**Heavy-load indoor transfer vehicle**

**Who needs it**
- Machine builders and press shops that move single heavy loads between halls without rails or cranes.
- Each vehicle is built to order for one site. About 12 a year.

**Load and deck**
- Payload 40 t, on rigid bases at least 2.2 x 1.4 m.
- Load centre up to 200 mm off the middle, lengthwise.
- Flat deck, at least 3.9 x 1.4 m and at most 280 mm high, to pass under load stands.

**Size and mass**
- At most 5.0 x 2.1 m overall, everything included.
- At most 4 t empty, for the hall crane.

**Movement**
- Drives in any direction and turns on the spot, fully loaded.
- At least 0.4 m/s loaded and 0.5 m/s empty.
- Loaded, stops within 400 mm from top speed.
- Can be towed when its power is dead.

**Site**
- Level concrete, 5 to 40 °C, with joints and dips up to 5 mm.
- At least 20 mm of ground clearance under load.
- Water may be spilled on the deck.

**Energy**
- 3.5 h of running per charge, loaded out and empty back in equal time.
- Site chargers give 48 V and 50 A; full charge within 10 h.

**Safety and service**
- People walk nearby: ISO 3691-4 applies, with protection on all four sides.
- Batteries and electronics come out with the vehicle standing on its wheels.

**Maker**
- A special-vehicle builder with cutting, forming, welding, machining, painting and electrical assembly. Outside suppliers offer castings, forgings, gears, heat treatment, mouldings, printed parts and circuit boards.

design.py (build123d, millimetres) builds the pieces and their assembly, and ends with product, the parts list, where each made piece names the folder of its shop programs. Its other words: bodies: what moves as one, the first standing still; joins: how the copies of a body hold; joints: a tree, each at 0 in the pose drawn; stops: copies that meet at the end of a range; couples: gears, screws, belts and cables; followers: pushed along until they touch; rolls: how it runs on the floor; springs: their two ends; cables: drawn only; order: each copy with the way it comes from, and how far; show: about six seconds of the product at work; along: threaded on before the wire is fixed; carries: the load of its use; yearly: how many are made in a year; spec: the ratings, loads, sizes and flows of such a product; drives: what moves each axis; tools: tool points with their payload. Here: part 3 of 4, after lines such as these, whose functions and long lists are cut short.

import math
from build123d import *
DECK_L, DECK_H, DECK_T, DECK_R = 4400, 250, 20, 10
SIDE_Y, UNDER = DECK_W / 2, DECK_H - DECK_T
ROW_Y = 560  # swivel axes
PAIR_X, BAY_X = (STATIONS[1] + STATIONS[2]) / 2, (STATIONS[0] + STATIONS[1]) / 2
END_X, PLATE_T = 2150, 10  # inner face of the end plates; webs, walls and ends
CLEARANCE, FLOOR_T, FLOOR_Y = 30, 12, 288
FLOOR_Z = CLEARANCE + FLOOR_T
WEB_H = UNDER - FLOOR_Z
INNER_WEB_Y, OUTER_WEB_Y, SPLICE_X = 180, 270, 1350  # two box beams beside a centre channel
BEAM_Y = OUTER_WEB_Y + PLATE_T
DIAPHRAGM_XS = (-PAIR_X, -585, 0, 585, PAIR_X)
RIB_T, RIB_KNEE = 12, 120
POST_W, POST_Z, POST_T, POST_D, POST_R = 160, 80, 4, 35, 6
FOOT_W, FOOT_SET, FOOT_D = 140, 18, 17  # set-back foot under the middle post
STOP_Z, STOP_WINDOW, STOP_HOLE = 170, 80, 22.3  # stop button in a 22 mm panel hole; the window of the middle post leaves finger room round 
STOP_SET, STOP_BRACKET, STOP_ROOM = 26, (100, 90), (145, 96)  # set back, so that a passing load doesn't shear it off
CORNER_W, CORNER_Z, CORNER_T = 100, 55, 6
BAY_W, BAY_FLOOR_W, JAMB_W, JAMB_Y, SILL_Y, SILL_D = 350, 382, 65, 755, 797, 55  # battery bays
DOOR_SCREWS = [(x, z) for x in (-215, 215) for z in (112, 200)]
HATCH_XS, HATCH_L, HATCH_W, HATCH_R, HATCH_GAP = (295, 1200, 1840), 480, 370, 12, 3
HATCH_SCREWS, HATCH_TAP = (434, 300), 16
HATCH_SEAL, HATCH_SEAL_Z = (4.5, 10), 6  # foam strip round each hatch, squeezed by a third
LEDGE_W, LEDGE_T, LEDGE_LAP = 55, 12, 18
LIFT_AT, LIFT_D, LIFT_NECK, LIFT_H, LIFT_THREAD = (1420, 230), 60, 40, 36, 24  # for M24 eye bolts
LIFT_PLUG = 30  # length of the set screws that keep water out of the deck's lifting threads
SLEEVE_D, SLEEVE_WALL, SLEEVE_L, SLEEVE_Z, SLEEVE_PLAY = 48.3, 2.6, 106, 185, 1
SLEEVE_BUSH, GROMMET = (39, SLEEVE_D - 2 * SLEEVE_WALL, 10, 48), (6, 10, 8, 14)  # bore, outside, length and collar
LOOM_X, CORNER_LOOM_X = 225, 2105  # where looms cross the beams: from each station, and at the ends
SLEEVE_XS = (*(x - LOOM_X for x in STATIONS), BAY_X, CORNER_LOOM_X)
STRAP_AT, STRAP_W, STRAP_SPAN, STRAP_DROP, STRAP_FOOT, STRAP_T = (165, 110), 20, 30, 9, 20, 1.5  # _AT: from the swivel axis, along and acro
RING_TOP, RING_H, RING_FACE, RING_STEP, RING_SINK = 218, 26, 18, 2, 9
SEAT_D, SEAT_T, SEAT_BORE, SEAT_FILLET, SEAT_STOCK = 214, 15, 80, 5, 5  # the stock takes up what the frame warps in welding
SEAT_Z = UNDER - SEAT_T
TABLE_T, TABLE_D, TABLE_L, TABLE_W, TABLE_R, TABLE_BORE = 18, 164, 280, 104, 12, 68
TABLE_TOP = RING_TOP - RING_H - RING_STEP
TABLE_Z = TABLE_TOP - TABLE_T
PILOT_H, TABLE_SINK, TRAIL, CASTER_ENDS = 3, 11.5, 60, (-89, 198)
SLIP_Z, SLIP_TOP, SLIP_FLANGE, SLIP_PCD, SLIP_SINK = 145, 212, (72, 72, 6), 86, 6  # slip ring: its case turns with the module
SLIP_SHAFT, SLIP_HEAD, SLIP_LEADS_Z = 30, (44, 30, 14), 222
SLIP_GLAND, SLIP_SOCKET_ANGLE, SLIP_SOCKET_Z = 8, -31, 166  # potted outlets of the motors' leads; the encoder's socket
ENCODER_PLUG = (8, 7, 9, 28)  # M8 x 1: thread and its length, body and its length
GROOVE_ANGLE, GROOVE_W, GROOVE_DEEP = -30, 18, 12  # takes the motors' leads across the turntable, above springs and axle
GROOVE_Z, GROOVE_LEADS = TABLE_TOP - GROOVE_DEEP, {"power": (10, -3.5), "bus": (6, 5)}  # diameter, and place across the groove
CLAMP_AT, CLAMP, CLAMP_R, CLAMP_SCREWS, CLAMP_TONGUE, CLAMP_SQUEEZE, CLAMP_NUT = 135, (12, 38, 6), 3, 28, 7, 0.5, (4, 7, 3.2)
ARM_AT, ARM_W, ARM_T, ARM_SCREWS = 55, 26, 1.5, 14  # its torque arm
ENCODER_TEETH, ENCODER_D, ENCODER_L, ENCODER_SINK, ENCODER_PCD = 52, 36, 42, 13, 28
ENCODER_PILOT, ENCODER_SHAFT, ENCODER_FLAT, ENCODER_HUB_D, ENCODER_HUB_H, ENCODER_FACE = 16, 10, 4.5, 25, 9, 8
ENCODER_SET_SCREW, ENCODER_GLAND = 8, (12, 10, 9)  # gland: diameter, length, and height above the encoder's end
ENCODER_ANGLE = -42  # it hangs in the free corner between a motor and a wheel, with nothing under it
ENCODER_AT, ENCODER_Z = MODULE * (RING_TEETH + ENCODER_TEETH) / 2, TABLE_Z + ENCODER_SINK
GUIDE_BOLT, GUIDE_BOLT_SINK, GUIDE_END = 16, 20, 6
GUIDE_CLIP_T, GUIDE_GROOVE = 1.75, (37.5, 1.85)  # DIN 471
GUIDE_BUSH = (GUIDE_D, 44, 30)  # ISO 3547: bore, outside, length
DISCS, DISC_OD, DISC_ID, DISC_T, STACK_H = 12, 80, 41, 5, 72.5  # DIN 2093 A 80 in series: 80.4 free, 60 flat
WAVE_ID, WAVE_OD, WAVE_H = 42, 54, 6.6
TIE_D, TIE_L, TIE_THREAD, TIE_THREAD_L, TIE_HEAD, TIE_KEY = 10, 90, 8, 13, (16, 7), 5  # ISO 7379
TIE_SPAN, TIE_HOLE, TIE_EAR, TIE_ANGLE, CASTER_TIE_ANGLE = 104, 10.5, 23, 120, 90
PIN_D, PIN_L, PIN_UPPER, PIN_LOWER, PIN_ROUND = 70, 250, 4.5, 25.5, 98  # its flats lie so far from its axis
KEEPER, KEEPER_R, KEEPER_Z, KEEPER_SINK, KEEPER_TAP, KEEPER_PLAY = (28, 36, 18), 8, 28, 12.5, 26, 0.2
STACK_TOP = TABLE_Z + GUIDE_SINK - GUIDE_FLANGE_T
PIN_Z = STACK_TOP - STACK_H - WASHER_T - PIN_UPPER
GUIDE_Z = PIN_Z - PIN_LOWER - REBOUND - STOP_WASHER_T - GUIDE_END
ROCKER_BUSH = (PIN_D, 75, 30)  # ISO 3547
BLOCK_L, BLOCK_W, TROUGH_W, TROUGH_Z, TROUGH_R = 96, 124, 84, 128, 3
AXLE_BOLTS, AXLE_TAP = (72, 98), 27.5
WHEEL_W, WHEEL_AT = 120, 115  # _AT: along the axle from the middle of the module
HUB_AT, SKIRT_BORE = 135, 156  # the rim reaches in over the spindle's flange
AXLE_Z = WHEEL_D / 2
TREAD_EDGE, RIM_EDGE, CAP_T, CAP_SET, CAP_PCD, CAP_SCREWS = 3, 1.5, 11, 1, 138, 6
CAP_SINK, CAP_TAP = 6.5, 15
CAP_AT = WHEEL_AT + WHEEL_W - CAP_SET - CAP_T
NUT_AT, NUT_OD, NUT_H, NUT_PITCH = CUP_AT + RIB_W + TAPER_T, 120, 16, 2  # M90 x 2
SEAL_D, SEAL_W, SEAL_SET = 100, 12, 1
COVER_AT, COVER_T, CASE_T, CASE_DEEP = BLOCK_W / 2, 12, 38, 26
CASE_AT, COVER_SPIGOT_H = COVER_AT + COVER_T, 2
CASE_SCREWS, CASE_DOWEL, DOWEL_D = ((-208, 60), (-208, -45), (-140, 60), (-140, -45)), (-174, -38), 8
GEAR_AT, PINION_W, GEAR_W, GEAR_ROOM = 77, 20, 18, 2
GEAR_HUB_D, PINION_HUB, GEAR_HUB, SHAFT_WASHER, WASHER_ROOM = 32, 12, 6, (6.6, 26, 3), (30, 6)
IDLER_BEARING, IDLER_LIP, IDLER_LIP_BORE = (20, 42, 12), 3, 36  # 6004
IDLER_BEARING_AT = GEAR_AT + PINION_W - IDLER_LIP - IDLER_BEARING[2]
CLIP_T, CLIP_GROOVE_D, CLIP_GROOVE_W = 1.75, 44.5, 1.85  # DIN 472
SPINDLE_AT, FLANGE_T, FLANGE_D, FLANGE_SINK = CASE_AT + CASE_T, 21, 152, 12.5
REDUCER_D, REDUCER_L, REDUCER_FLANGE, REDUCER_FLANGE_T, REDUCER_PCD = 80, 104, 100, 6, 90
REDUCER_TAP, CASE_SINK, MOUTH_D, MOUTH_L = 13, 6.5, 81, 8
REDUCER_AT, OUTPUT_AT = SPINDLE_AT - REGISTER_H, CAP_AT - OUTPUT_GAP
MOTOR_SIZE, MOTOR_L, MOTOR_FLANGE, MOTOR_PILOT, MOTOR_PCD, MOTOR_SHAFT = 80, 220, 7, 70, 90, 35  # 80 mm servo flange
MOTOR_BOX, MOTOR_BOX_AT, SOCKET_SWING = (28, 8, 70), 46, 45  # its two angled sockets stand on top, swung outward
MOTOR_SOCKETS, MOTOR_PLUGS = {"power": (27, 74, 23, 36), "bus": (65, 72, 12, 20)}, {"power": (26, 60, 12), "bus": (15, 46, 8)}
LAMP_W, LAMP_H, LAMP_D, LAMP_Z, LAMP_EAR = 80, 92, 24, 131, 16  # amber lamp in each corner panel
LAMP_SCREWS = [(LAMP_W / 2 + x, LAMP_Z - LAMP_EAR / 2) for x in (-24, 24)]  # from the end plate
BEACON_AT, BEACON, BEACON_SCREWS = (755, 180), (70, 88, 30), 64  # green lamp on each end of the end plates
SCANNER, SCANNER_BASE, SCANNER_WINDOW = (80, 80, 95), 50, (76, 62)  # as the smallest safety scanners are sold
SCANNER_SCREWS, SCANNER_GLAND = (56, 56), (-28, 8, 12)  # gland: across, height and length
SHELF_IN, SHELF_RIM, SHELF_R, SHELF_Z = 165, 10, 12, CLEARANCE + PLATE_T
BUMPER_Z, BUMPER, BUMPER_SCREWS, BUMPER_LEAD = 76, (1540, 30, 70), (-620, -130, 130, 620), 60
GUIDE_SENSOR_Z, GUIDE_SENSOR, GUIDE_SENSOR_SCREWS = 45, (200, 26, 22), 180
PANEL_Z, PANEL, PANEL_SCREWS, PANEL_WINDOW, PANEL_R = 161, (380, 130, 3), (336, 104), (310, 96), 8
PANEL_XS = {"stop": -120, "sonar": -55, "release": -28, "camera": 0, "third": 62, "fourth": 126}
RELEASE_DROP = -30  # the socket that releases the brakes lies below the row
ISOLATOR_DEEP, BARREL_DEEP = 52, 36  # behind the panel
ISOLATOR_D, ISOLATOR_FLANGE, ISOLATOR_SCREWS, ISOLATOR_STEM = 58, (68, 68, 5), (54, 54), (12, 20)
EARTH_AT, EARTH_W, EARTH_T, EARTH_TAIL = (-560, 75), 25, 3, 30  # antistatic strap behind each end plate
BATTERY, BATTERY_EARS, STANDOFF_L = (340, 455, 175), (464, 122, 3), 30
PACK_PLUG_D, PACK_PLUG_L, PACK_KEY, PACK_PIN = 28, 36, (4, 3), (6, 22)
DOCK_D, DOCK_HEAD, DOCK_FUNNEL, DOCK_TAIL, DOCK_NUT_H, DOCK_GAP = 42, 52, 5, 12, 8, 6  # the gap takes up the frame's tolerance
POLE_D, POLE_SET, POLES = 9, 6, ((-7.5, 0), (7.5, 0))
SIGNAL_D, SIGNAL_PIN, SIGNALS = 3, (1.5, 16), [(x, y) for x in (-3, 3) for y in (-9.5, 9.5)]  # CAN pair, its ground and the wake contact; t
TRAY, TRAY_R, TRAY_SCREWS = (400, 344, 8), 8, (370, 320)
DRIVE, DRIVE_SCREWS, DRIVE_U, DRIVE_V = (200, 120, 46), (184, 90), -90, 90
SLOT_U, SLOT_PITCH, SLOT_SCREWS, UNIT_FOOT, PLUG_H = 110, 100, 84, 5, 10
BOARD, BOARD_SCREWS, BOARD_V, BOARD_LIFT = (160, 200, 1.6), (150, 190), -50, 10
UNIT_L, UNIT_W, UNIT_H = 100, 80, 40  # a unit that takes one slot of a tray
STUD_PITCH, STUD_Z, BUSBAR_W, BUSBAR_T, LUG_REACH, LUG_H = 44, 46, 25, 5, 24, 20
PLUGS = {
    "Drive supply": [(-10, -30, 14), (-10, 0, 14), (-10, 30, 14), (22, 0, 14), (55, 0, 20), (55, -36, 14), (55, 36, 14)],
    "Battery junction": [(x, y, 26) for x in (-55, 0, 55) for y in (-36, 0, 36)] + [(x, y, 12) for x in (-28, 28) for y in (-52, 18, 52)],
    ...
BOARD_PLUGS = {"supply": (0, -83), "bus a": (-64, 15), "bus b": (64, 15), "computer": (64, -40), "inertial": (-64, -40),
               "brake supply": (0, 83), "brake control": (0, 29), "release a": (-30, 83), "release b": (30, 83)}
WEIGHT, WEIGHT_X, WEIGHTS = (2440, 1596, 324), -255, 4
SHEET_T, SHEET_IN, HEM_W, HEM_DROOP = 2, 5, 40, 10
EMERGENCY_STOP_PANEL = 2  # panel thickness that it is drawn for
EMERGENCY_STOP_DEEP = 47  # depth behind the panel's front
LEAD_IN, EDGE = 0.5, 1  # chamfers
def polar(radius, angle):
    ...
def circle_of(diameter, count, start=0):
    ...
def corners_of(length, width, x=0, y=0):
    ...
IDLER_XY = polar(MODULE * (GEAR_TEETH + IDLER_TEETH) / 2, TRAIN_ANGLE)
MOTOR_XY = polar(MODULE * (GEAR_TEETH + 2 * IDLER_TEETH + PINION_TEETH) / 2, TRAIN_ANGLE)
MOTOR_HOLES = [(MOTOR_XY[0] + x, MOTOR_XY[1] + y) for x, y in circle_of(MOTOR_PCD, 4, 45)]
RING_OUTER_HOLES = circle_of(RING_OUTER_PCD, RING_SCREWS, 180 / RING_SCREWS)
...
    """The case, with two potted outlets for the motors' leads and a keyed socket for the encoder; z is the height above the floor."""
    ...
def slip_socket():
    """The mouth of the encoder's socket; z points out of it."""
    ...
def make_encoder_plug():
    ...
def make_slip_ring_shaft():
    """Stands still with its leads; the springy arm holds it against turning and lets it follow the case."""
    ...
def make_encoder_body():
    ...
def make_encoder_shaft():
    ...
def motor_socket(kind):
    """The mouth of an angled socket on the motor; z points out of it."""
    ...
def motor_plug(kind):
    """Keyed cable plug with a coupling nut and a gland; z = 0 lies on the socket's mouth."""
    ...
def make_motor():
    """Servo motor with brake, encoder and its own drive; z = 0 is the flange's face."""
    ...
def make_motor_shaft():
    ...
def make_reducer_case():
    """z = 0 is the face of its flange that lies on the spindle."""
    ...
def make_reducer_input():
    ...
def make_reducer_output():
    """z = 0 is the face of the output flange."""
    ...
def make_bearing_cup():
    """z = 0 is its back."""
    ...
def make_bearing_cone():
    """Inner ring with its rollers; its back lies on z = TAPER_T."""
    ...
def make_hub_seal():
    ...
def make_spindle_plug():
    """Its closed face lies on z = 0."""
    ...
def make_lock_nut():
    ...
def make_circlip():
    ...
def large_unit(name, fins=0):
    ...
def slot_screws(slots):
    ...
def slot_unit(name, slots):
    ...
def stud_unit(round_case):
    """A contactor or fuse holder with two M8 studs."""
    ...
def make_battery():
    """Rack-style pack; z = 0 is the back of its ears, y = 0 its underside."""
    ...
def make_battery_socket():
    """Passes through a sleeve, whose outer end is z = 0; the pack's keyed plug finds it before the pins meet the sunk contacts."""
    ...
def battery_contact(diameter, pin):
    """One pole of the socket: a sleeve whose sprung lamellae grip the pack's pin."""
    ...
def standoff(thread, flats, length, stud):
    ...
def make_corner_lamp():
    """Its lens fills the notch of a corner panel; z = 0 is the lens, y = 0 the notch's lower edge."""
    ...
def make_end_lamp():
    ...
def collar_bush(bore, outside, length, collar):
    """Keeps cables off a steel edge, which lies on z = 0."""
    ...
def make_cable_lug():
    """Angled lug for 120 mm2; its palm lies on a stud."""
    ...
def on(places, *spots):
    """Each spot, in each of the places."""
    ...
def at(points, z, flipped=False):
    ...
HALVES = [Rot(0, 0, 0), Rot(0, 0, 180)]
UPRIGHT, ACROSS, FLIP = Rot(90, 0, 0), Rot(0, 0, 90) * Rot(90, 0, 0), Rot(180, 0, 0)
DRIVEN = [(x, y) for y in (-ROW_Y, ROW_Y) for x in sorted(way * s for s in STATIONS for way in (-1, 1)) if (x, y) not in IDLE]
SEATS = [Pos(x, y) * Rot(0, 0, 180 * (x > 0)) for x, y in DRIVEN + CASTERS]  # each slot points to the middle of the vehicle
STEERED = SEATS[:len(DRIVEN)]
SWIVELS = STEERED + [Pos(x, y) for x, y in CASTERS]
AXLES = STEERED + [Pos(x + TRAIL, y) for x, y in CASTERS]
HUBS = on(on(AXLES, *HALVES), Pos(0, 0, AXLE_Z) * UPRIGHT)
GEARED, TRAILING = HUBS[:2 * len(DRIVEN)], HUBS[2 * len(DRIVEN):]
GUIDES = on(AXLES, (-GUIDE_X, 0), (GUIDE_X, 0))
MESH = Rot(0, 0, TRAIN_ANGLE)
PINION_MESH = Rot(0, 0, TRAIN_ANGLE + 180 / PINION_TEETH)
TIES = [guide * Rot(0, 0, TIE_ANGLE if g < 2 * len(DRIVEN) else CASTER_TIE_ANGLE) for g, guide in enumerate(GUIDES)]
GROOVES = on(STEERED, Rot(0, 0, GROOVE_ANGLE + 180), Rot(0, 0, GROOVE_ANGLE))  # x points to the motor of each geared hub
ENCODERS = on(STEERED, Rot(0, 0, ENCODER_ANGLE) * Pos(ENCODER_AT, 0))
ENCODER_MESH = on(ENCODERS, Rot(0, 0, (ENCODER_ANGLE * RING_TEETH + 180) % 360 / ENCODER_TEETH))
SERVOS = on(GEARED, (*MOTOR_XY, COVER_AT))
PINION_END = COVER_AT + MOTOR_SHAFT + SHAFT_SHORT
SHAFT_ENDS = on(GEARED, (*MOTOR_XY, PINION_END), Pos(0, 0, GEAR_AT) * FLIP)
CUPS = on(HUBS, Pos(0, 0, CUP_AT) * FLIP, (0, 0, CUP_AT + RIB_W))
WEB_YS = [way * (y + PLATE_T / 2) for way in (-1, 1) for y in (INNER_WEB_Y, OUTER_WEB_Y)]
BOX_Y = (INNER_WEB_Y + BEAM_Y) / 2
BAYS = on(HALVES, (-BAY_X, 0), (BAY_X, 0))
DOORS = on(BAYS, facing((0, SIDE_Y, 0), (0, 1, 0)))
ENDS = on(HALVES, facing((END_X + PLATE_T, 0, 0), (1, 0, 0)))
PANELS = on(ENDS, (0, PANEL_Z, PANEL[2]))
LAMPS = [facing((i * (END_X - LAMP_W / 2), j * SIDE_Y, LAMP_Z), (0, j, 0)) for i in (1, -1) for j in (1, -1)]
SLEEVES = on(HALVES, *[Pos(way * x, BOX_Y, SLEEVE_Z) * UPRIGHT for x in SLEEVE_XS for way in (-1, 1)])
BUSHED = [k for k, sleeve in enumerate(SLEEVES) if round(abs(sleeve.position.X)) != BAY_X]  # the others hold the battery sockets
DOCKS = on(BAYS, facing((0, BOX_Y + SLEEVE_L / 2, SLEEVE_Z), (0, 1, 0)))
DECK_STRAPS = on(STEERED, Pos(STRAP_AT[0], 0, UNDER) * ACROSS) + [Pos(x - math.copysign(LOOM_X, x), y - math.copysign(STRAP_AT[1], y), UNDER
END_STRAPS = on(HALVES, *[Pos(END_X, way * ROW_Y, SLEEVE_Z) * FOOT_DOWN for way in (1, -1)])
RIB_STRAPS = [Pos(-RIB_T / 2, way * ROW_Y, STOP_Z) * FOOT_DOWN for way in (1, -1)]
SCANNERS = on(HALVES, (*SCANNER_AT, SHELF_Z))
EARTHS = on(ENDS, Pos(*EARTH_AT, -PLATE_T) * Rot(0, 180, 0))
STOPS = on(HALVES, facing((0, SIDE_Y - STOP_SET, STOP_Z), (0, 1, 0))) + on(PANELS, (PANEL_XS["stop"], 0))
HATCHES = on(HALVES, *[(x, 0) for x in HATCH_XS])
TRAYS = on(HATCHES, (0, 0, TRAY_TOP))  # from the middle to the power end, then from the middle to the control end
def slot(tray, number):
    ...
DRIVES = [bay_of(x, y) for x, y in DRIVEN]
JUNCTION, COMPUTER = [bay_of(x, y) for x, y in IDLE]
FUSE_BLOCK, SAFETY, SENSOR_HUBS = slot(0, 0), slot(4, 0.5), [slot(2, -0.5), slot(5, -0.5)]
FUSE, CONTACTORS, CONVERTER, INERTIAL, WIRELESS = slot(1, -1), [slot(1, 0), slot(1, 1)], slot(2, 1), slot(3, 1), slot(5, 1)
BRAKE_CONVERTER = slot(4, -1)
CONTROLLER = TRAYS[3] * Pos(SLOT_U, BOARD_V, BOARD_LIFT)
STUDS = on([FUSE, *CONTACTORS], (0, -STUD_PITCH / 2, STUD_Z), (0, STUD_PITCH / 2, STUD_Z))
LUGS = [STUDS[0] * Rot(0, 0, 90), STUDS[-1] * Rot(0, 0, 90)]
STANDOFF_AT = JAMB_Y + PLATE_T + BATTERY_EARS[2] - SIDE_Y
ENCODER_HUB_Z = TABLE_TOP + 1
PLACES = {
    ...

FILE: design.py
    "End web": [Pos(0, y, FLOOR_Z) * half * UPRIGHT for y in WEB_YS for half in HALVES],
    "Floor plate": on(HALVES, (0, 0, CLEARANCE)),
    "Diaphragm": [Pos(x, 0, FLOOR_Z) * ACROSS for x in DIAPHRAGM_XS],
    "Beam diaphragm": on(HALVES, *[Pos(x, BOX_Y, FLOOR_Z + WEB_H / 2) * ACROSS for x in DIAPHRAGM_XS]),
    "Rib": on(HALVES, Pos(-PAIR_X, 0) * ACROSS, Pos(PAIR_X, 0) * ACROSS),

    "Middle rib": on(HALVES, ACROSS),
    "Post": on(HALVES, *[Pos(x, SIDE_Y, POST_Z) * HALVES[1] for x in (-PAIR_X, PAIR_X)]),
    "Middle post": on(HALVES, Pos(0, SIDE_Y, POST_Z) * HALVES[1]),
    "Stop bracket": on(HALVES, (0, SIDE_Y - STOP_SET - POST_T, STOP_Z - STOP_BRACKET[1] / 2)),
    "Post foot": on(HALVES, Pos(0, SIDE_Y - FOOT_SET, CLEARANCE) * ACROSS),
    "Bay wall": on(BAYS, *[Pos(way * (BAY_W + PLATE_T) / 2, BEAM_Y, FLOOR_Z) * ACROSS for way in (1, -1)]),
    "Bay floor": on(BAYS, (0, 0, CLEARANCE)),
    "Jamb": on(on(on(BAYS, (0, JAMB_Y + PLATE_T / 2, FLOOR_Z)), *HALVES), Pos((BAY_W + JAMB_W) / 2, 0) * UPRIGHT),
    "End plate": on(ENDS, (0, 0, -PLATE_T)),
    "Corner panel": [Pos(i * END_X, j * (SIDE_Y - CORNER_T / 2)) * HALVES[i > 0] * UPRIGHT for i in (1, -1) for j in (1, -1)],
    "Scanner shelf": on(SCANNERS, (0, 0, -PLATE_T)),
    "Module seat": on(SEATS, (0, 0, SEAT_Z)),
    "Cable sleeve": SLEEVES,
    "Sleeve bush": on([SLEEVES[k] for k in BUSHED], (0, 0, SLEEVE_L / 2), FLIP * Pos(0, 0, SLEEVE_L / 2)),
    "Grommet": on(ENDS, *at(END_LEADS, -PLATE_T, True)),
    "Cable strap": DECK_STRAPS + END_STRAPS + RIB_STRAPS,
    "Lifting boss": at(corners_of(2 * LIFT_AT[0], 2 * LIFT_AT[1]), DECK_H - LIFT_H) + on(ENDS, *at(TOW_HOLES, DECK_T - LIFT_H - PLATE_T)),
    "Hatch ledge": on(on(HATCHES, *HALVES), (HATCH_L / 2 + LEDGE_LAP - LEDGE_W / 2, 0, UNDER - LEDGE_T)),
    "Hatch": on(HATCHES, (0, 0, UNDER)),
    "Hatch seal": on(HATCHES, (0, 0, UNDER + HATCH_SEAL_Z)),
    "Hatch screw": on(HATCHES, *at(corners_of(*HATCH_SCREWS), DECK_H)),
    "Lifting plug": at(corners_of(2 * LIFT_AT[0], 2 * LIFT_AT[1]), DECK_H - EDGE),
    "Bay door": DOORS,
    "Door standoff": on(DOORS, *at(DOOR_SCREWS, STANDOFF_AT)),
    "Door screw": on(DOORS, *DOOR_SCREWS),
    "Power panel": on(PANELS[:1], (0, 0, -PANEL[2])),
    "Control panel": on(PANELS[1:], (0, 0, -PANEL[2])),
    "Panel screw": on(PANELS, *corners_of(*PANEL_SCREWS)),

    "Slewing outer ring": on(SEATS, (0, 0, RING_TOP)),
    "Slewing inner ring": on(SWIVELS, (0, 0, TABLE_TOP)),
    "Seat screw": on(SEATS, *at(RING_OUTER_HOLES, RING_TOP - RING_H + RING_SINK, True)),
    "Turntable": on(STEERED, (0, 0, TABLE_Z)),
    "Caster plate": on(SWIVELS[len(DRIVEN):], (0, 0, TABLE_Z)),
    "Turntable screw": on(SWIVELS, *at(RING_INNER_HOLES, TABLE_Z + TABLE_SINK, True)),
    "Slip ring": STEERED,
    "Slip ring shaft": STEERED,
    "Slip ring screw": on(STEERED, *at(SLIP_HOLES, TABLE_Z + SLIP_SINK, True)),
    "Arm screw": on(STEERED, *at(ARM_HOLES, RING_TOP - ARM_T, True)),
    "Lead clamp": on(GROOVES, (CLAMP_AT, 0, TABLE_TOP)),
    "Clamp nut": on(GROOVES, *at(corners_of(0, CLAMP_SCREWS, CLAMP_AT)[:2], TABLE_TOP + CLAMP[2] - CLAMP_NUT[2])),
    "Clamp screw": on(STEERED, *at(CLAMP_HOLES, TABLE_Z, True)),
    "Swivel encoder": on(ENCODERS, (0, 0, ENCODER_Z)),
    "Encoder shaft": on(ENCODER_MESH, (0, 0, ENCODER_Z)),
    "Encoder screw": on(STEERED, *at(ENCODER_HOLES, TABLE_TOP)),
    "Encoder pinion": on(ENCODER_MESH, (0, 0, ENCODER_HUB_Z)),
    "Encoder plug": on(STEERED, slip_socket()),
    "Pinion set screw": on(ENCODER_MESH, Pos(ENCODER_FLAT + ENCODER_SET_SCREW, 0, ENCODER_HUB_Z + ENCODER_HUB_H / 2) * Rot(0, 90, 0)),
    "Guide post": on(GUIDES, (0, 0, GUIDE_Z)),
    "Spring stack": on(GUIDES, (0, 0, STACK_TOP - STACK_H)),
    "Spring seat": on(TIES, (0, 0, PIN_Z + PIN_UPPER)),
    "Tie screw": on(TIES, *at(circle_of(TIE_SPAN, 2), TABLE_Z - TIE_L, True)),
    "Wave spring": on(GUIDES, (0, 0, PIN_Z + PIN_UPPER)),
    "Stop washer": on(GUIDES, (0, 0, GUIDE_Z + GUIDE_END)),
    "Post circlip": on(GUIDES, (0, 0, GUIDE_Z + GUIDE_END - GUIDE_CLIP_T)),
    "Post bolt": on(GUIDES, Pos(0, 0, GUIDE_Z + GUIDE_BOLT_SINK) * FLIP),
    "Rocker pin": on(AXLES, (0, 0, PIN_Z)),
    "Guide bush": on(GUIDES, (0, 0, PIN_Z - PIN_LOWER)),
    "Keeper": on(AXLES, (0, 0, PIN_Z + KEEPER_Z)),
    "Keeper screw": on(AXLES, (0, 0, PIN_Z + KEEPER_Z + KEEPER[2] - KEEPER_SINK)),
    "Axle block": on(STEERED, (0, 0, AXLE_Z)),
    "Caster block": on(AXLES[len(DRIVEN):], (0, 0, AXLE_Z)),
    "Rocker bush": on(on(AXLES, *HALVES), Pos(BLOCK_L / 2 - LEAD_IN, 0, PIN_Z) * Rot(0, -90, 0)),

    "Gear cover": on(GEARED, (0, 0, COVER_AT)),
    "Gear case": on(GEARED, (0, 0, CASE_AT)),
    "Case dowel": on(GEARED, (*CASE_DOWEL, COVER_AT + 1)),
    "Case screw": on(GEARED, *at(CASE_SCREWS, SPINDLE_AT - CASE_SINK)),
    "Idler pin": on(GEARED, (*IDLER_XY, COVER_AT)),
    "Idler gear": on(GEARED, Pos(*IDLER_XY, GEAR_AT) * MESH),
    "Idler outer ring": on(GEARED, (*IDLER_XY, IDLER_BEARING_AT)),
    "Idler inner ring": on(GEARED, (*IDLER_XY, IDLER_BEARING_AT)),
    "Idler circlip": on(GEARED, (*IDLER_XY, IDLER_BEARING_AT - CLIP_T)),
    "Servo motor": SERVOS,
    "Motor plug": on(SERVOS, motor_socket("power")),
    "Bus plug": on(SERVOS, motor_socket("bus")),
    "Motor shaft": on(GEARED, Pos(*MOTOR_XY, COVER_AT) * PINION_MESH),
    "Motor pinion": on(GEARED, Pos(*MOTOR_XY, PINION_END) * PINION_MESH * FLIP),
    "Shaft washer": SHAFT_ENDS,
    "Shaft screw": on(SHAFT_ENDS, (0, 0, SHAFT_WASHER[2])),
    "Motor screw": on(GEARED, *at(MOTOR_HOLES, COVER_AT - MOTOR_FLANGE, True)),
    "Reducer case": on(GEARED, (0, 0, REDUCER_AT)),
    "Reducer input": on(GEARED, Pos(0, 0, REDUCER_AT) * MESH),
    "Reducer output": on(GEARED, (0, 0, OUTPUT_AT)),
    "Reducer dowel": on(GEARED, *at(REDUCER_DOWELS, REDUCER_AT - REDUCER_FLANGE_T)),
    "Reducer gear": on(GEARED, Pos(0, 0, GEAR_AT) * MESH),
    "Reducer screw": on(GEARED, *at(REDUCER_HOLES, REDUCER_AT - REDUCER_FLANGE_T, True)),
    "Spindle": on(HUBS, (0, 0, SPINDLE_AT)),
    "Spindle plug": on(TRAILING, (0, 0, REDUCER_AT + LEAD_IN)),
    "Axle bolt": on(GEARED, *at(corners_of(*AXLE_BOLTS), SPINDLE_AT + FLANGE_T - FLANGE_SINK)),
    "Caster bolt": on(TRAILING, *at(corners_of(*AXLE_BOLTS), SPINDLE_AT + FLANGE_T - FLANGE_SINK)),
    "Wheel core": on(HUBS, (0, 0, WHEEL_AT)),
    "Tread": on(HUBS, (0, 0, WHEEL_AT + WHEEL_W / 2)),
    "Bearing cup": CUPS,
    "Bearing cone": CUPS,
    "Hub seal": on(HUBS, (0, 0, HUB_AT + SEAL_SET)),
    "Lock nut": on(HUBS, (0, 0, NUT_AT)),
    "Drive cap": on(GEARED, (0, 0, CAP_AT)),
    "Caster cap": on(TRAILING, (0, 0, CAP_AT)),
    "Cap screw": on(HUBS, *at(CAP_HOLES, CAP_AT + CAP_T - CAP_SINK)),

    "Battery": on(DOORS, (0, FLOOR_Z, JAMB_Y + PLATE_T - SIDE_Y)),
    "Battery socket": DOCKS,
    "Battery contact": on(DOCKS, *at(POLES, -SLEEVE_L - DOCK_TAIL)),
    "Battery signal contact": on(DOCKS, *at(SIGNALS, -SLEEVE_L - DOCK_TAIL)),
    "Battery socket nut": on(DOCKS, (0, 0, -SLEEVE_L - DOCK_NUT_H)),
    "Tray": on(HATCHES, (0, 0, FLOOR_Z)),
    "Tray screw": on(TRAYS, *corners_of(*TRAY_SCREWS)),
    "Drive supply": DRIVES,
    "Battery junction": [JUNCTION],
    "Navigation computer": [COMPUTER],
    "Fuse block": [FUSE_BLOCK],
    "Safety controller": [SAFETY],
    "Sensor hub": SENSOR_HUBS,
    "Main fuse": [FUSE],
    "Contactor": CONTACTORS,
    "Converter": [CONVERTER],
    "Brake converter": [BRAKE_CONVERTER],
    "Inertial unit": [INERTIAL],
    "Wireless link": [WIRELESS],
    "Unit screw": on([*DRIVES, JUNCTION, COMPUTER], *at(corners_of(*DRIVE_SCREWS), UNIT_FOOT)) + on([FUSE_BLOCK], *at(slot_screws(3), UNIT_FOOT))
    + on([SAFETY, *SENSOR_HUBS], *at(slot_screws(2), UNIT_FOOT)) + on([FUSE, *CONTACTORS, CONVERTER, BRAKE_CONVERTER, INERTIAL, WIRELESS], *at(slot_screws(1), UNIT_FOOT)),
    "Busbar": [slot(1, way / 2) * Pos(0, 0, STUD_Z) for way in (-1, 1)],
    "Cable lug": LUGS,
    "Terminal nut": on(STUDS, (0, 0, BUSBAR_T)),
    "Controller board": [CONTROLLER],
    "Board standoff": on([CONTROLLER], *at(BOARD_POSTS, -BOARD_LIFT)),
    "Board screw": on([CONTROLLER], *at(BOARD_POSTS, BOARD[2])),
    "Corner lamp": LAMPS,
    "Lamp screw": on(LAMPS, *at([(x - LAMP_W / 2, z - LAMP_Z) for x, z in LAMP_SCREWS], -CORNER_T - 3, True)),
    "End lamp": on(ENDS, (-BEACON_AT[0], BEACON_AT[1]), BEACON_AT),
    "End lamp screw": on(ENDS, *at(BEACON_HOLES, BEACON[2] - 10)),
    "Laser scanner": SCANNERS,
    "Scanner screw": on(SCANNERS, *at(SCANNER_HOLES, -PLATE_T, True)),
    "Guide sensor": on(ENDS, (0, GUIDE_SENSOR_Z)),
    "Sensor screw": on(ENDS, *at(GUIDE_SENSOR_HOLES, 4)),
    "Bumper edge": on(ENDS, (0, BUMPER_Z)),
    "Bumper screw": on(ENDS, *at([(x, BUMPER_Z) for x in BUMPER_SCREWS], -PLATE_T, True)),
    "Antistatic strap": EARTHS,
    "Strap screw": on(EARTHS, (0, 0, EARTH_T)),
    "Stop button": STOPS,
    "Stop button head": STOPS,
    "Stop contacts": STOPS,
    "Stop button nut": on(STOPS[:2], (0, 0, EMERGENCY_STOP_PANEL - POST_T)) + on(STOPS[2:], (0, 0, EMERGENCY_STOP_PANEL - PANEL[2])),
    "Sonar": on(PANELS, (PANEL_XS["sonar"], 0)),
    "Sonar nut": on(PANELS, (PANEL_XS["sonar"], 0, -PANEL[2] - 4)),
    "Camera": on(PANELS, (PANEL_XS["camera"], 0)),
    "Camera nut": on(PANELS, (PANEL_XS["camera"], 0, -PANEL[2] - 5)),
    "Isolator": on(PANELS[:1], (PANEL_XS["third"], 0)),
    "Isolator knob": on(PANELS[:1], (PANEL_XS["third"], 0, ISOLATOR_FLANGE[2] + LEAD_IN)),
    "Isolator screw": on(PANELS[:1], *at(ISOLATOR_HOLES, ISOLATOR_FLANGE[2])),
    "Release socket": on(PANELS, (PANEL_XS["release"], RELEASE_DROP)),
    "Charge socket": on(PANELS[:1], (PANEL_XS["fourth"], 0)),
    "Socket nut": on(PANELS[:1], (PANEL_XS["fourth"], 0, -PANEL[2] - 6)),
    "Start button": on(PANELS[1:], (PANEL_XS["third"], 0)),
    "Antenna": on(PANELS[1:], (PANEL_XS["fourth"], 0)),
    "Panel nut": on(PANELS, (PANEL_XS["release"], RELEASE_DROP, -PANEL[2] - 6)) + on(PANELS[1:], *[(PANEL_XS[name], 0, -PANEL[2] - 6) for name in ("third", "fourth")]),

    "Protective sheet": [Pos(0, 0, DECK_H)],
    "Test weight": [Pos(WEIGHT_X, 0, DECK_H + SHEET_T + k * WEIGHT[2]) for k in range(WEIGHTS)],
}


def one(piece, index):
    return f"{piece}-{index + 1}"


def point(place, *spot):
    return [round(v, 3) for v in (place * Pos(*spot)).position]


def way_of(place, *direction):
    return [round(v, 6) + 0.0 for v in (place * Pos(*direction)).position - place.position]


def copies(name, piece):
    return [place * piece for place in PLACES[name]]


# ================================================================ cables
# Rails
#   48 V, insulated from the frame: four packs of 90 Ah to the battery junction, each by 2 x 25 mm2 with a 125 A fuse at both ends; plus runs on
#         through the isolator, the 500 A main fuse and both contactors to the fuse block, minus goes straight there (120 mm2).
#         A 63 A branch (2 x 10 mm2) feeds each module through its drive supply and its slip ring; each motor has 2 x 4 mm2.
#         A motor draws 24 A rated and 48 A for 3 s, all twenty 480 A. With 40 t at 0.5 m/s on the level the vehicle draws 95 A.
#   Charging: 50 A from the socket to a fused way of the junction.
#   24 V for control: 12.5 A from the converter, fused at 10 A, by way of the safety controller; drives' logic, encoders, computer, coils, sensors and lamps
#         take 8 A. On the controller board each chain and the computer have a 3 A fuse, the inertial unit one of 1 A; each module's branch has one of 1 A.
#   24 V for the brakes: 25 A from the brake converter, which lies behind the contactors, fused at 20 A (2 x 4 mm2, 23 A plug). Twenty brakes take 10 A,
#         17 A at the most. On the board each chain has two relays in series and a 10 A fuse (1.5 mm2, 12 A plug); each module's branch has one of 2 A.
#   5 V and 3.3 V: made on the controller board for its own chips.
# Who drives or reads what
#   20 motors: each has its drive, brake and encoder built in, and a power lead and a bus lead from the slip ring. No lead twists in a swivel.
#   10 swivel encoders: a bus lead from the slip ring.
#   The bus has eight cores: CAN, control 24 V, both channels of safe torque off, and the brakes' own pair. Two chains run from the controller board through
#         the 10 drive supplies, with a branch to each slip ring, and one from which the safety controller reads speed and direction.
#   2 stop buttons at the sides and the radio stop: straight to the safety controller. 2 at the ends, scanners, bumpers, sonars, guide sensors,
#         the start button and 8 lamps: the sensor hub of that end, whose trunk takes the safe signals to the safety controller.
#   The charge socket's pilot: a safe input of its hub. While a plug is in, the contactors stay open and the brakes shut.
#   2 contactors and 2 pairs of brake relays: one output each of the safety controller, which also reads each chain's brake line back.
#   4 packs and the junction's monitor: charge, temperature and trips on CAN to the navigation computer, which sends the vehicle to charge at 20 %,
#         and stops it on the ramp at 10 % or when a pack drops out.
#   The navigation computer: 2 cameras, the wireless link, both hubs (track offset and ranges), the safety controller (fields and speed limit)
#         and the controller board, which also reads the inertial unit.
#   2 release sockets: to the resting contacts of the brake relays. With the vehicle dead, a hand-held 24 V pack with a dead-man button and a 20 A fuse
#         reaches the brake coils and nothing else, and opens them for towing.
# Stopping
#   Scanners, bumpers and stop buttons give a category 1 stop: the motors brake at 0.8 m/s2, 141 N m a wheel with 40 t, under the reducers' 160 rated.
#   After 0.9 s the safety controller takes the torque off, opens the contactors and lets the brakes close on standing motors.
#   With 0.1 s of delay that is 311 mm from 0.63 m/s, and the fields are set to it.
#   Only if the ramp or the supply fails do the brakes close at speed: 40 kN, 0.93 m/s2, and at most 244 N m on a reducer, under its 288 peak.
#   Each scanner guards one end and one side, with fields that follow the direction of travel. They are muted only to dock end on, at 0.1 m/s;
#   the vehicle then stops in 16 mm, and the bumper gives way by 20 before any steel meets.
BEND = 3.3  # radius over diameter
POWER_LEAD, SIGNAL_LEAD = "#b02018 plastic", "black rubber"
LOOM_D, LOOM = 7, {-8: POWER_LEAD, 0: SIGNAL_LEAD, 8: "#2b4f8c plastic"}  # plus, bus and minus, by their place across the seat's slot
LOOM_Z, LOOM_DROP = UNDER - 4, (165, 235)  # under the deck; down to the sleeve
WALL_LANE, WALL_RUN = (STRAP_DROP - STRAP_T) / 2, (ROW_Y + 2 * STRAP_W, ROW_Y - 2 * STRAP_W)  # a lead under a strap: off the wall, and its straight run
SLEEVE_APPROACH = BEAM_Y + 60  # where it lines up with the corner sleeve
LOOP_TURN, LOOP_TAIL = 180 - SOCKET_SWING - GROOVE_ANGLE, 4  # a motor lead's free loop, and the straight that it keeps behind its plug
ENCODER_LEAD = ((75, SLIP_SOCKET_ANGLE), (108, ENCODER_ANGLE))  # its two bends


def cable(diameter, finish, corners):
    """A cable through the corners, each a body and a point, with a round bend at every one."""
    bodies, spots = [body for body, _ in corners], [Vector(*spot) for _, spot in corners]
    ways = [(b - a).normalized() for a, b in zip(spots, spots[1:])]
    through = [(bodies[0], spots[0], ways[0])]
    for body, spot, before, after in zip(bodies[1:], spots[1:], ways, ways[1:]):
        reach = max(1, BEND * diameter * math.tan(math.radians(before.get_angle(after)) / 2))
        through += [(body, spot - before * reach, before), (body, spot + after * reach, after)]
    through.append((bodies[-1], spots[-1], ways[-1]))
    kept = [a for a, b in zip(through, through[1:]) if (a[1] - b[1]).length > 1] + through[-1:]
    return {"d": diameter, "finish": finish, "through": [[body, [round(v, 2) for v in spot], [round(v, 4) for v in way]] for body, spot, way in kept]}


def plug(unit, place, number):
    x, y, _ = PLUGS[unit][number]
    return [point(place, x, y, (DRIVE[2] if unit in ("Drive supply", "Battery junction", "Navigation computer") else UNIT_H) + PLUG_H)]


def loom(m):
    """From the module's drive supply through the beam and under the deck to the slip ring's shaft."""
    seat, (x, y) = STEERED[m], DRIVEN[m]
    inward, laid = math.copysign(1, x * y), []
    sockets = sorted((plug("Drive supply", DRIVES[m], n)[0] for n in range(len(LOOM))), key=lambda p: -abs(p[1]))
    for socket, across in zip(sockets, sorted(LOOM, key=lambda a: -inward * a)):
        lane = LOOM_X - inward * across
        well = [point(seat, *p) for p in ((lane, inward * LOOM_DROP[1], SLEEVE_Z), (lane, inward * LOOM_DROP[0], LOOM_Z), (lane, across, LOOM_Z),
                                          (SEAT_BORE, across, LOOM_Z), (SLIP_HEAD[0], across, SLIP_LEADS_Z), (SLIP_HEAD[0] / 2, across, SLIP_LEADS_Z))]
        laid.append(cable(LOOM_D, LOOM[across], [("frame", p) for p in (socket, (*socket[:2], SLEEVE_Z), (well[0][0], socket[1], SLEEVE_Z), *well)]))
    return laid


def motor_lead(k, kind):
    """Along the turntable's groove and through its clamp, then in a free, level loop to the plug: the loop takes up spring travel and rock."""
    (diameter, across), (_, length, nut), groove = GROOVE_LEADS[kind], MOTOR_PLUGS[kind], GROOVES[k]
    table, axle, height = one("turntable", k // 2), one("axle", k // 2), GROOVE_Z + diameter / 2
    tail, end = [point(groove.inverse() * SERVOS[k] * motor_socket(kind), 0, 0, length - nut + run) for run in (LOOP_TAIL, 0)]
    along, aside = polar(1, LOOP_TURN - 90)
    radius = (tail[1] - across) / (1 + aside)
    centre = Vector(tail[0] - radius * along, across + radius, height)
    way = [(table, (x, across, height), 0) for x in (TABLE_BORE / 2 + SLIP_GLAND, CLAMP_AT + CLAMP[0] / 2)]
    way += [(body, centre + polar(radius, turn - 90), turn) for body, turn in zip((table, table, axle, axle), [LOOP_TURN * n / 3 for n in range(4)])]
    return {"d": diameter, "finish": SIGNAL_LEAD,
            "through": [[body, point(groove, *spot), way_of(groove, *polar(1, turn))] for body, spot, turn in (*way, (axle, end, LOOP_TURN))]}


def module_cables(m):
    """From the slip ring's case to both motors, and between the axle block and the springs to the encoder."""
    gland = ENCODER_Z - ENCODER_L + ENCODER_GLAND[2]
    way = [point(STEERED[m] * slip_socket(), 0, 0, ENCODER_PLUG[3]), *[point(STEERED[m], *polar(*bend), z) for bend, z in zip(ENCODER_LEAD, (SLIP_SOCKET_Z, gland))],
           point(ENCODERS[m], -ENCODER_D / 2 - ENCODER_GLAND[1], 0, gland)]
    return [*[motor_lead(k, kind) for k in (2 * m, 2 * m + 1) for kind in GROOVE_LEADS], cable(5, SIGNAL_LEAD, [(one("turntable", m), p) for p in way])]


def battery(number, above=0, run=65):
    return [point(DOCKS[number], 0, above, -SLEEVE_L - DOCK_TAIL - back) for back in (0, run)]


def board(name):
    return [point(CONTROLLER, *BOARD_PLUGS[name], BOARD[2] + PLUG_H)]


def lug(number):
    return [point(LUGS[number], 0, LUG_REACH, LUG_H)]


def coil(number):
    return [point(CONTACTORS[number], 24, 0, STUD_Z + 4)]


def behind(end, name, deep, run, x=0, y=0):
    """The lead of a device on an end panel."""
    return [point(PANELS[end], PANEL_XS[name] + x, y, -deep - back) for back in (0, run)]


def low_lead(end, number, rise):
    """The lead of the bumper or the guide sensor, through the end plate and up."""
    x, z = END_LEADS[number]
    return [point(ENDS[end], x, z, 0), point(ENDS[end], x, z, -65), point(ENDS[end], x, rise, -65)]


def corner_lead(end, side, name):
    """The lead of a lamp, under the strap on the end plate and through the beam."""
    back = END_X + PLATE_T - CORNER_LOOM_X
    (x, z), aside, lift, turn = {"corner lamp": ((SIDE_Y - LAMP_D, SLEEVE_Z), 0, 0, 150), "end lamp": (BEACON_AT, 10, 4, 135)}[name]
    depth, height = aside - back, SLEEVE_Z + lift
    start = [(x, z, depth), (x - 25, z, depth)] if name == "corner lamp" else [(x, z, 0), (x, z, depth)]
    held = [(y, z, -PLATE_T - WALL_LANE) for y in WALL_RUN]
    return [point(ENDS[end], side * a, b, c) for a, b, c in (*start, *held, (SLEEVE_APPROACH, z, depth), (turn, height, depth))]

def scanner_lead(end):
    """Under the corner panel, up behind the end plate, and on beside the lamps' leads."""
    (across, high, length), lane, height = SCANNER_GLAND, CORNER_LOOM_X + 8, SLEEVE_Z - 11
    under = [point(SCANNERS[end], across, -run, high) for run in (SCANNER[1] / 2 + length, SHELF_IN - SCANNER[1] / 2)]
    held = [point(HALVES[end], END_X - WALL_LANE, y, height) for y in WALL_RUN]
    return [*under, *held, *[point(HALVES[end], lane, y, height) for y in (SLEEVE_APPROACH, 150)]]


def side_stop(side):
    """Under the strap on the middle rib, and through the beam under the loom of the module beside it."""
    face, lane, sleeve = SIDE_Y - STOP_SET - EMERGENCY_STOP_DEEP, -RIB_T / 2 - WALL_LANE, -SLEEVE_XS[0]
    way = [(-5, face), (-5, face - 15), (lane, face - 45), (lane, BEAM_Y + 90), (sleeve, BEAM_Y + 25), (sleeve, INNER_WEB_Y - 25)]
    return [[x, side * y, STOP_Z + 1] for x, y in way]


def trunk(diameter, start, end, height, *via):
    """A cable in the centre channel: up from a plug, along at its own height, and down."""
    start, end = [lead if len(lead) > 1 else [*lead, (*lead[0][:2], height)] for lead in (start, end)]
    return cable(diameter, POWER_LEAD if diameter > 11 else SIGNAL_LEAD, [("frame", p) for p in (*start, *[(*v, height) for v in via], *end[::-1])])


CABLES = [
    *[laid for m in range(len(DRIVEN)) for laid in (*loom(m), *module_cables(m))],
    # packs, isolator, main fuse, contactors and charge socket
    trunk(21, plug("Battery junction", JUNCTION, 6), behind(0, "third", ISOLATOR_DEEP, 70, -14, -12), 175, (1330, 25), (1910, 25)),
    trunk(21, behind(0, "third", ISOLATOR_DEEP, 70, 14, -12), lug(0), 200, (1820, 60), (1565, 60)),
    trunk(21, lug(1), plug("Fuse block", FUSE_BLOCK, 10), 185, (1025, 75), (565, 75)),
    trunk(21, plug("Battery junction", JUNCTION, 2), plug("Fuse block", FUSE_BLOCK, 11), 200, (805, 90), (700, 90)),
    trunk(18, battery(1), plug("Battery junction", JUNCTION, 1), 165),
    trunk(18, battery(0), plug("Battery junction", JUNCTION, 0), 165, (-480, -10), (955, -10)),
    trunk(18, battery(2), plug("Battery junction", JUNCTION, 3), 180),
    trunk(18, battery(3), plug("Battery junction", JUNCTION, 5), 205, (930, 45)),
    trunk(12, behind(0, "fourth", BARREL_DEEP, 90), plug("Battery junction", JUNCTION, 7), 160, (1970, 105), (1335, 105)),
    # a fused branch to each module
    trunk(14, plug("Fuse block", FUSE_BLOCK, 0), plug("Drive supply", DRIVES[3], 4), 155),
    trunk(14, plug("Fuse block", FUSE_BLOCK, 1), plug("Drive supply", DRIVES[0], 4), 205),
    trunk(14, plug("Fuse block", FUSE_BLOCK, 5), plug("Drive supply", DRIVES[6], 4), 200, (275, 90), (-1745, 90)),
    trunk(14, plug("Fuse block", FUSE_BLOCK, 4), plug("Drive supply", DRIVES[1], 4), 155, (305, 75), (-1005, 75)),
    trunk(14, plug("Fuse block", FUSE_BLOCK, 6), plug("Drive supply", DRIVES[5], 4), 155, (650, -40), (1760, -40)),
    trunk(14, plug("Fuse block", FUSE_BLOCK, 9), plug("Drive supply", DRIVES[9], 4), 155, (705, 70), (1700, 70)),
    trunk(14, plug("Fuse block", FUSE_BLOCK, 7), plug("Drive supply", DRIVES[4], 4), 200, (580, -20), (1075, -20)),
    trunk(14, plug("Fuse block", FUSE_BLOCK, 2), plug("Drive supply", DRIVES[2], 4), 155, (260, -45), (-100, -45)),
    trunk(14, plug("Fuse block", FUSE_BLOCK, 3), plug("Drive supply", DRIVES[7], 4), 170, (150, 125), (-110, 125)),
    trunk(14, plug("Fuse block", FUSE_BLOCK, 8), plug("Drive supply", DRIVES[8], 4), 155, (370, 100)),
    # the two chains of the bus
    trunk(9, board("bus a"), plug("Drive supply", DRIVES[7], 5), 135, (-330, 80)),
    trunk(9, plug("Drive supply", DRIVES[7], 6), plug("Drive supply", DRIVES[2], 5), 145),
    trunk(9, plug("Drive supply", DRIVES[2], 6), plug("Drive supply", DRIVES[1], 6), 135, (-1075, -130)),
    trunk(9, plug("Drive supply", DRIVES[1], 5), plug("Drive supply", DRIVES[0], 6), 135, (-1730, -130)),
    trunk(9, plug("Drive supply", DRIVES[0], 5), plug("Drive supply", DRIVES[6], 6), 145),
    trunk(9, board("bus b"), plug("Drive supply", DRIVES[3], 6), 150, (-240, -105), (50, -105)),
    trunk(9, plug("Drive supply", DRIVES[3], 5), plug("Drive supply", DRIVES[8], 5), 180, (230, 5)),
    trunk(9, plug("Drive supply", DRIVES[8], 6), plug("Drive supply", DRIVES[4], 6), 185, (405, 50), (1130, 50)),
    trunk(9, plug("Drive supply", DRIVES[4], 5), plug("Drive supply", DRIVES[9], 5), 190, (1420, -125)),
    trunk(9, plug("Drive supply", DRIVES[9], 6), plug("Drive supply", DRIVES[5], 6), 145, (1820, 90)),
    # brake rail, its relays' control, and the release sockets
    trunk(9, plug("Fuse block", FUSE_BLOCK, 12), plug("Brake converter", BRAKE_CONVERTER, 0), 145, (400, -155), (-1360, -100)),
    trunk(10, plug("Brake converter", BRAKE_CONVERTER, 1), board("brake supply"), 135, (-1290, 15), (-595, 15)),
    trunk(6, plug("Safety controller", SAFETY, 11), board("brake control"), 120, (-1200, -80)),
    trunk(10, behind(1, "release", BARREL_DEEP, 40, 0, RELEASE_DROP), board("release b"), 125, (-2030, -140), (-535, -140)),
    trunk(10, behind(0, "release", BARREL_DEEP, 40, 0, RELEASE_DROP), board("release a"), 120, (2070, -140), (-205, -140)),
    # what the packs, their monitor and the charge socket report
    trunk(5, battery(0, 13, 30), plug("Battery junction", JUNCTION, 9), 125, (-500, 140), (990, 140)),
    trunk(5, battery(1, 13, 30), plug("Battery junction", JUNCTION, 11), 125, (1040, 140)),
    trunk(5, battery(2, 13, 30), plug("Battery junction", JUNCTION, 12), 165),
    trunk(5, battery(3, 13, 30), plug("Battery junction", JUNCTION, 10), 140, (-40, -10)),
    trunk(5, plug("Battery junction", JUNCTION, 14), plug("Navigation computer", COMPUTER, 7), 205, (850, 60)),
    trunk(4, behind(0, "fourth", BARREL_DEEP, 30, 0, -11), plug("Sensor hub", SENSOR_HUBS[0], 0), 210),
    # 24 V control rail
    trunk(7, behind(0, "third", ISOLATOR_DEEP, 36, 0, 16), plug("Converter", CONVERTER, 2), 140),
    trunk(7, plug("Battery junction", JUNCTION, 8), plug("Converter", CONVERTER, 1), 150, (1215, 135), (1795, 135)),
    trunk(7, plug("Converter", CONVERTER, 0), plug("Safety controller", SAFETY, 1), 125, (1555, -10), (245, 105)),
    trunk(7, plug("Safety controller", SAFETY, 0), board("supply"), 130, (-1000, 105), (-495, 105)),
    # stop circuit
    trunk(7, plug("Safety controller", SAFETY, 3), plug("Sensor hub", SENSOR_HUBS[0], 3), 130, (-1205, -40)),
    trunk(5, plug("Safety controller", SAFETY, 2), coil(0), 125, (-615, 25)),
    trunk(5, side_stop(1), plug("Safety controller", SAFETY, 4), 145, (-305, 145), (-965, 145)),
    trunk(7, plug("Safety controller", SAFETY, 5), plug("Sensor hub", SENSOR_HUBS[1], 5), 150),
    trunk(5, plug("Safety controller", SAFETY, 6), coil(1), 120, (-1245, 145), (635, 145), (1290, 160)),
    trunk(5, side_stop(-1), plug("Safety controller", SAFETY, 7), 135),
    trunk(5, plug("Wireless link", WIRELESS, 2), plug("Safety controller", SAFETY, 8), 195),
    trunk(7, plug("Drive supply", DRIVES[1], 3), plug("Safety controller", SAFETY, 9), 155),
    # navigation
    trunk(6, plug("Safety controller", SAFETY, 10), plug("Navigation computer", COMPUTER, 4), 145),
    trunk(6, plug("Sensor hub", SENSOR_HUBS[0], 1), plug("Navigation computer", COMPUTER, 5), 170, (1805, -35), (-920, -35)),
    trunk(6, plug("Sensor hub", SENSOR_HUBS[1], 1), plug("Navigation computer", COMPUTER, 6), 155, (-1645, -15), (-1415, -15)),
    trunk(6, board("computer"), plug("Navigation computer", COMPUTER, 3), 125),
    trunk(5, board("inertial"), plug("Inertial unit", INERTIAL, 0), 140),
    trunk(6, plug("Navigation computer", COMPUTER, 2), plug("Wireless link", WIRELESS, 0), 165, (-1330, -15), (-1675, -15)),
    trunk(4, behind(1, "fourth", BARREL_DEEP, 60), plug("Wireless link", WIRELESS, 1), 125),
    trunk(6, behind(0, "camera", BARREL_DEEP, 40), plug("Navigation computer", COMPUTER, 0), 170, (1955, -25), (-820, -25)),
    trunk(6, behind(1, "camera", BARREL_DEEP, 40), plug("Navigation computer", COMPUTER, 1), 175),
    # lamps and sensors at both ends
    trunk(4, corner_lead(0, 1, "corner lamp"), plug("Sensor hub", SENSOR_HUBS[0], 11), 175),
    trunk(4, corner_lead(0, 1, "end lamp"), plug("Sensor hub", SENSOR_HUBS[0], 5), 135, (1970, 75)),
    trunk(4, corner_lead(0, -1, "corner lamp"), plug("Sensor hub", SENSOR_HUBS[0], 6), 125),
    trunk(4, corner_lead(0, -1, "end lamp"), plug("Sensor hub", SENSOR_HUBS[0], 7), 170, (2075, -130), (2030, -130)),
    trunk(5, scanner_lead(0), plug("Sensor hub", SENSOR_HUBS[0], 10), 125, (2080, 125)),
    trunk(5, behind(0, "stop", EMERGENCY_STOP_DEEP, 40, 5), plug("Sensor hub", SENSOR_HUBS[0], 8), 135, (1990, -45)),
    trunk(4, behind(0, "sonar", BARREL_DEEP, 40), plug("Sensor hub", SENSOR_HUBS[0], 9), 125),
    trunk(4, low_lead(0, 2, 120), plug("Sensor hub", SENSOR_HUBS[0], 4), 140),
    trunk(4, low_lead(0, 3, 120), plug("Sensor hub", SENSOR_HUBS[0], 2), 125),
    trunk(4, corner_lead(1, 1, "corner lamp"), plug("Sensor hub", SENSOR_HUBS[1], 11), 125),
    trunk(4, corner_lead(1, 1, "end lamp"), plug("Sensor hub", SENSOR_HUBS[1], 10), 165, (-2010, -90)),
    trunk(4, corner_lead(1, -1, "corner lamp"), plug("Sensor hub", SENSOR_HUBS[1], 6), 125),
    trunk(4, corner_lead(1, -1, "end lamp"), plug("Sensor hub", SENSOR_HUBS[1], 0), 135, (-1955, 115)),
    trunk(5, scanner_lead(1), plug("Sensor hub", SENSOR_HUBS[1], 9), 115),
    trunk(5, behind(1, "stop", EMERGENCY_STOP_DEEP, 40, 5), plug("Sensor hub", SENSOR_HUBS[1], 7), 125),
    trunk(4, behind(1, "sonar", BARREL_DEEP, 40), plug("Sensor hub", SENSOR_HUBS[1], 8), 125, (-2035, 25)),
    trunk(4, low_lead(1, 2, 120), plug("Sensor hub", SENSOR_HUBS[1], 4), 125),
    trunk(4, low_lead(1, 3, 120), plug("Sensor hub", SENSOR_HUBS[1], 2), 145),
    trunk(4, behind(1, "third", BARREL_DEEP, 40), plug("Sensor hub", SENSOR_HUBS[1], 3), 130),
]


if __name__ == "__main__":
    assembly = Compound(children=[
        *copies("Deck plate", make_deck_plate()),  # Deck plate
        *copies("Middle web", make_middle_web()),  # Middle web
        *copies("End web", make_end_web()),  # End web
        *copies("Floor plate", make_floor_plate()),  # Floor plate
        *copies("Diaphragm", make_diaphragm()),  # Diaphragm
        *copies("Beam diaphragm", make_beam_diaphragm()),  # Beam diaphragm
        *copies("Rib", make_rib()),  # Rib
        *copies("Middle rib", make_middle_rib()),  # Middle rib
        *copies("Post", make_post()),  # Post
        *copies("Middle post", make_middle_post()),  # Middle post
        *copies("Stop bracket", make_stop_bracket()),  # Stop bracket
        *copies("Post foot", make_post_foot()),  # Post foot
        *copies("Bay wall", make_bay_wall()),  # Bay wall
        *copies("Bay floor", make_bay_floor()),  # Bay floor
        *copies("Jamb", make_jamb()),  # Jamb
        *copies("End plate", make_end_plate()),  # End plate
        *copies("Corner panel", make_corner_panel()),  # Corner panel
        *copies("Scanner shelf", make_scanner_shelf()),  # Scanner shelf
        *copies("Module seat", make_module_seat()),  # Module seat
        *copies("Cable sleeve", make_cable_sleeve()),  # Cable sleeve
        *copies("Sleeve bush", collar_bush(*SLEEVE_BUSH)),  # Sleeve bush
        *copies("Grommet", collar_bush(*GROMMET)),  # Grommet
        *copies("Cable strap", make_cable_strap()),  # Cable strap
        *copies("Lifting boss", make_lifting_boss()),  # Lifting boss
        *copies("Hatch ledge", make_hatch_ledge()),  # Hatch ledge
        *copies("Hatch", make_hatch()),  # Hatch
        *copies("Hatch seal", make_hatch_seal()),  # Hatch seal
        *copies("Hatch screw", sunk_screw(10, 30)),  # Hatch screw
        *copies("Lifting plug", set_screw(LIFT_THREAD, LIFT_PLUG)),  # Lifting plug
        *copies("Bay door", make_bay_door()),  # Bay door
        *copies("Door standoff", standoff(6, 10, STANDOFF_L, 10)),  # Door standoff
        *copies("Door screw", button_screw(6, 12)),  # Door screw
        *copies("Power panel", make_power_panel()),  # Power panel
        *copies("Control panel", make_control_panel()),  # Control panel
        *copies("Panel screw", button_screw(5, 12)),  # Panel screw
        *copies("Slewing outer ring", make_slewing_outer_ring()),  # Slewing outer ring
        *copies("Slewing inner ring", make_slewing_inner_ring()),  # Slewing inner ring
        *copies("Seat screw", cap_screw(8, 25)),  # Seat screw
        *copies("Turntable", make_turntable()),  # Turntable
        *copies("Caster plate", make_caster_plate()),  # Caster plate
        *copies("Turntable screw", cap_screw(8, 25)),  # Turntable screw
        *copies("Slip ring", make_slip_ring()),  # Slip ring
        *copies("Slip ring shaft", make_slip_ring_shaft()),  # Slip ring shaft
        *copies("Slip ring screw", cap_screw(5, 20)),  # Slip ring screw
        *copies("Arm screw", button_screw(5, 10)),  # Arm screw
        *copies("Lead clamp", make_lead_clamp()),  # Lead clamp
        *copies("Clamp nut", hexagon_nut(*CLAMP_NUT)),  # Clamp nut
        *copies("Clamp screw", cap_screw(4, 25)),  # Clamp screw
        *copies("Swivel encoder", make_encoder_body()),  # Swivel encoder
        *copies("Encoder shaft", make_encoder_shaft()),  # Encoder shaft
        *copies("Encoder screw", sunk_screw(3, 10)),  # Encoder screw
        *copies("Encoder pinion", make_encoder_pinion()),  # Encoder pinion
        *copies("Encoder plug", make_encoder_plug()),  # Encoder plug
        *copies("Pinion set screw", set_screw(4, ENCODER_SET_SCREW)),  # Pinion set screw
        *copies("Guide post", make_guide_post()),  # Guide post
        *copies("Spring stack", make_spring_stack()),  # Spring stack
        *copies("Spring seat", make_spring_seat()),  # Spring seat
        *copies("Tie screw", make_tie_screw()),  # Tie screw
        *copies("Wave spring", ring(WAVE_ID, WAVE_OD, WAVE_H)),  # Wave spring
        *copies("Stop washer", make_stop_washer()),  # Stop washer
        *copies("Post circlip", make_post_circlip()),  # Post circlip
        *copies("Post bolt", cap_screw(GUIDE_BOLT, 140)),  # Post bolt
        *copies("Rocker pin", make_rocker_pin()),  # Rocker pin
        *copies("Guide bush", ring(*GUIDE_BUSH)),  # Guide bush
        *copies("Keeper", make_keeper()),  # Keeper
        *copies("Keeper screw", cap_screw(12, 25)),  # Keeper screw
        *copies("Axle block", make_axle_block()),  # Axle block
        *copies("Caster block", make_caster_block()),  # Caster block
        *copies("Rocker bush", ring(*ROCKER_BUSH)),  # Rocker bush
        *copies("Gear cover", make_gear_cover()),  # Gear cover
        *copies("Gear case", make_gear_case()),  # Gear case
        *copies("Case dowel", dowel(DOWEL_D, 24)),  # Case dowel
        *copies("Case screw", cap_screw(6, 40)),  # Case screw
        *copies("Idler pin", make_idler_pin()),  # Idler pin
        *copies("Idler gear", make_idler_gear()),  # Idler gear
        *copies("Idler outer ring", ring(27.1, *IDLER_BEARING[1:])),  # Idler outer ring
        *copies("Idler inner ring", ring(IDLER_BEARING[0], 27, IDLER_BEARING[2])),  # Idler inner ring
        *copies("Idler circlip", make_circlip()),  # Idler circlip
        *copies("Servo motor", make_motor()),  # Servo motor
        *copies("Motor plug", motor_plug("power")),  # Motor plug
        *copies("Bus plug", motor_plug("bus")),  # Bus plug
        *copies("Motor shaft", make_motor_shaft()),  # Motor shaft
        *copies("Motor pinion", make_motor_pinion()),  # Motor pinion
        *copies("Shaft washer", make_shaft_washer()),  # Shaft washer
        *copies("Shaft screw", button_screw(6, 16)),  # Shaft screw
        *copies("Motor screw", cap_screw(6, 16)),  # Motor screw
        *copies("Reducer case", make_reducer_case()),  # Reducer case
        *copies("Reducer input", make_reducer_input()),  # Reducer input
        *copies("Reducer output", make_reducer_output()),  # Reducer output
        *copies("Reducer dowel", make_reducer_dowel()),  # Reducer dowel
        *copies("Reducer gear", make_reducer_gear()),  # Reducer gear
        *copies("Reducer screw", cap_screw(5, 16)),  # Reducer screw
        *copies("Spindle", make_spindle()),  # Spindle
        *copies("Spindle plug", make_spindle_plug()),  # Spindle plug
        *copies("Axle bolt", cap_screw(12, 80)),  # Axle bolt
        *copies("Caster bolt", cap_screw(12, 30)),  # Caster bolt
        *copies("Wheel core", make_wheel_core()),  # Wheel core
        *copies("Tread", make_tread()),  # Tread
        *copies("Bearing cup", make_bearing_cup()),  # Bearing cup
        *copies("Bearing cone", make_bearing_cone()),  # Bearing cone
        *copies("Hub seal", make_hub_seal()),  # Hub seal
        *copies("Lock nut", make_lock_nut()),  # Lock nut
        *copies("Drive cap", make_drive_cap()),  # Drive cap
        *copies("Caster cap", make_caster_cap()),  # Caster cap
        *copies("Cap screw", cap_screw(6, 16)),  # Cap screw
        *copies("Battery", make_battery()),  # Battery
        *copies("Battery socket", make_battery_socket()),  # Battery socket
        *copies("Battery contact", battery_contact(POLE_D, PACK_PIN)),  # Battery contact
        *copies("Battery signal contact", battery_contact(SIGNAL_D, SIGNAL_PIN)),  # Battery signal contact
        *copies("Battery socket nut", ring(DOCK_D, DOCK_HEAD, DOCK_NUT_H)),  # Battery socket nut
        *copies("Tray", make_tray()),  # Tray
        *copies("Tray screw", cap_screw(6, 16)),  # Tray screw
        *copies("Drive supply", large_unit("Drive supply", 5)),  # Drive supply
        *copies("Battery junction", large_unit("Battery junction")),  # Battery junction
        *copies("Navigation computer", large_unit("Navigation computer", 7)),  # Navigation computer
        *copies("Fuse block", slot_unit("Fuse block", 3)),  # Fuse block
        *copies("Safety controller", slot_unit("Safety controller", 2)),  # Safety controller
        *copies("Sensor hub", slot_unit("Sensor hub", 2)),  # Sensor hub
        *copies("Main fuse", stud_unit(False)),  # Main fuse
        *copies("Contactor", stud_unit(True)),  # Contactor
        *copies("Converter", slot_unit("Converter", 1)),  # Converter
        *copies("Brake converter", slot_unit("Brake converter", 1)),  # Brake converter
        *copies("Inertial unit", slot_unit("Inertial unit", 1)),  # Inertial unit
        *copies("Wireless link", slot_unit("Wireless link", 1)),  # Wireless link
        *copies("Unit screw", cap_screw(5, 12)),  # Unit screw
        *copies("Busbar", make_busbar()),  # Busbar
        *copies("Cable lug", make_cable_lug()),  # Cable lug
        *copies("Terminal nut", hexagon_nut(8, 13, 9.2)),  # Terminal nut
        *copies("Controller board", make_controller_board()),  # Controller board
        *copies("Board standoff", standoff(3, 5.5, BOARD_LIFT, 6)),  # Board standoff
        *copies("Board screw", cap_screw(3, 6)),  # Board screw
        *copies("Corner lamp", make_corner_lamp()),  # Corner lamp
        *copies("Lamp screw", cap_screw(4, 8)),  # Lamp screw
        *copies("End lamp", make_end_lamp()),  # End lamp
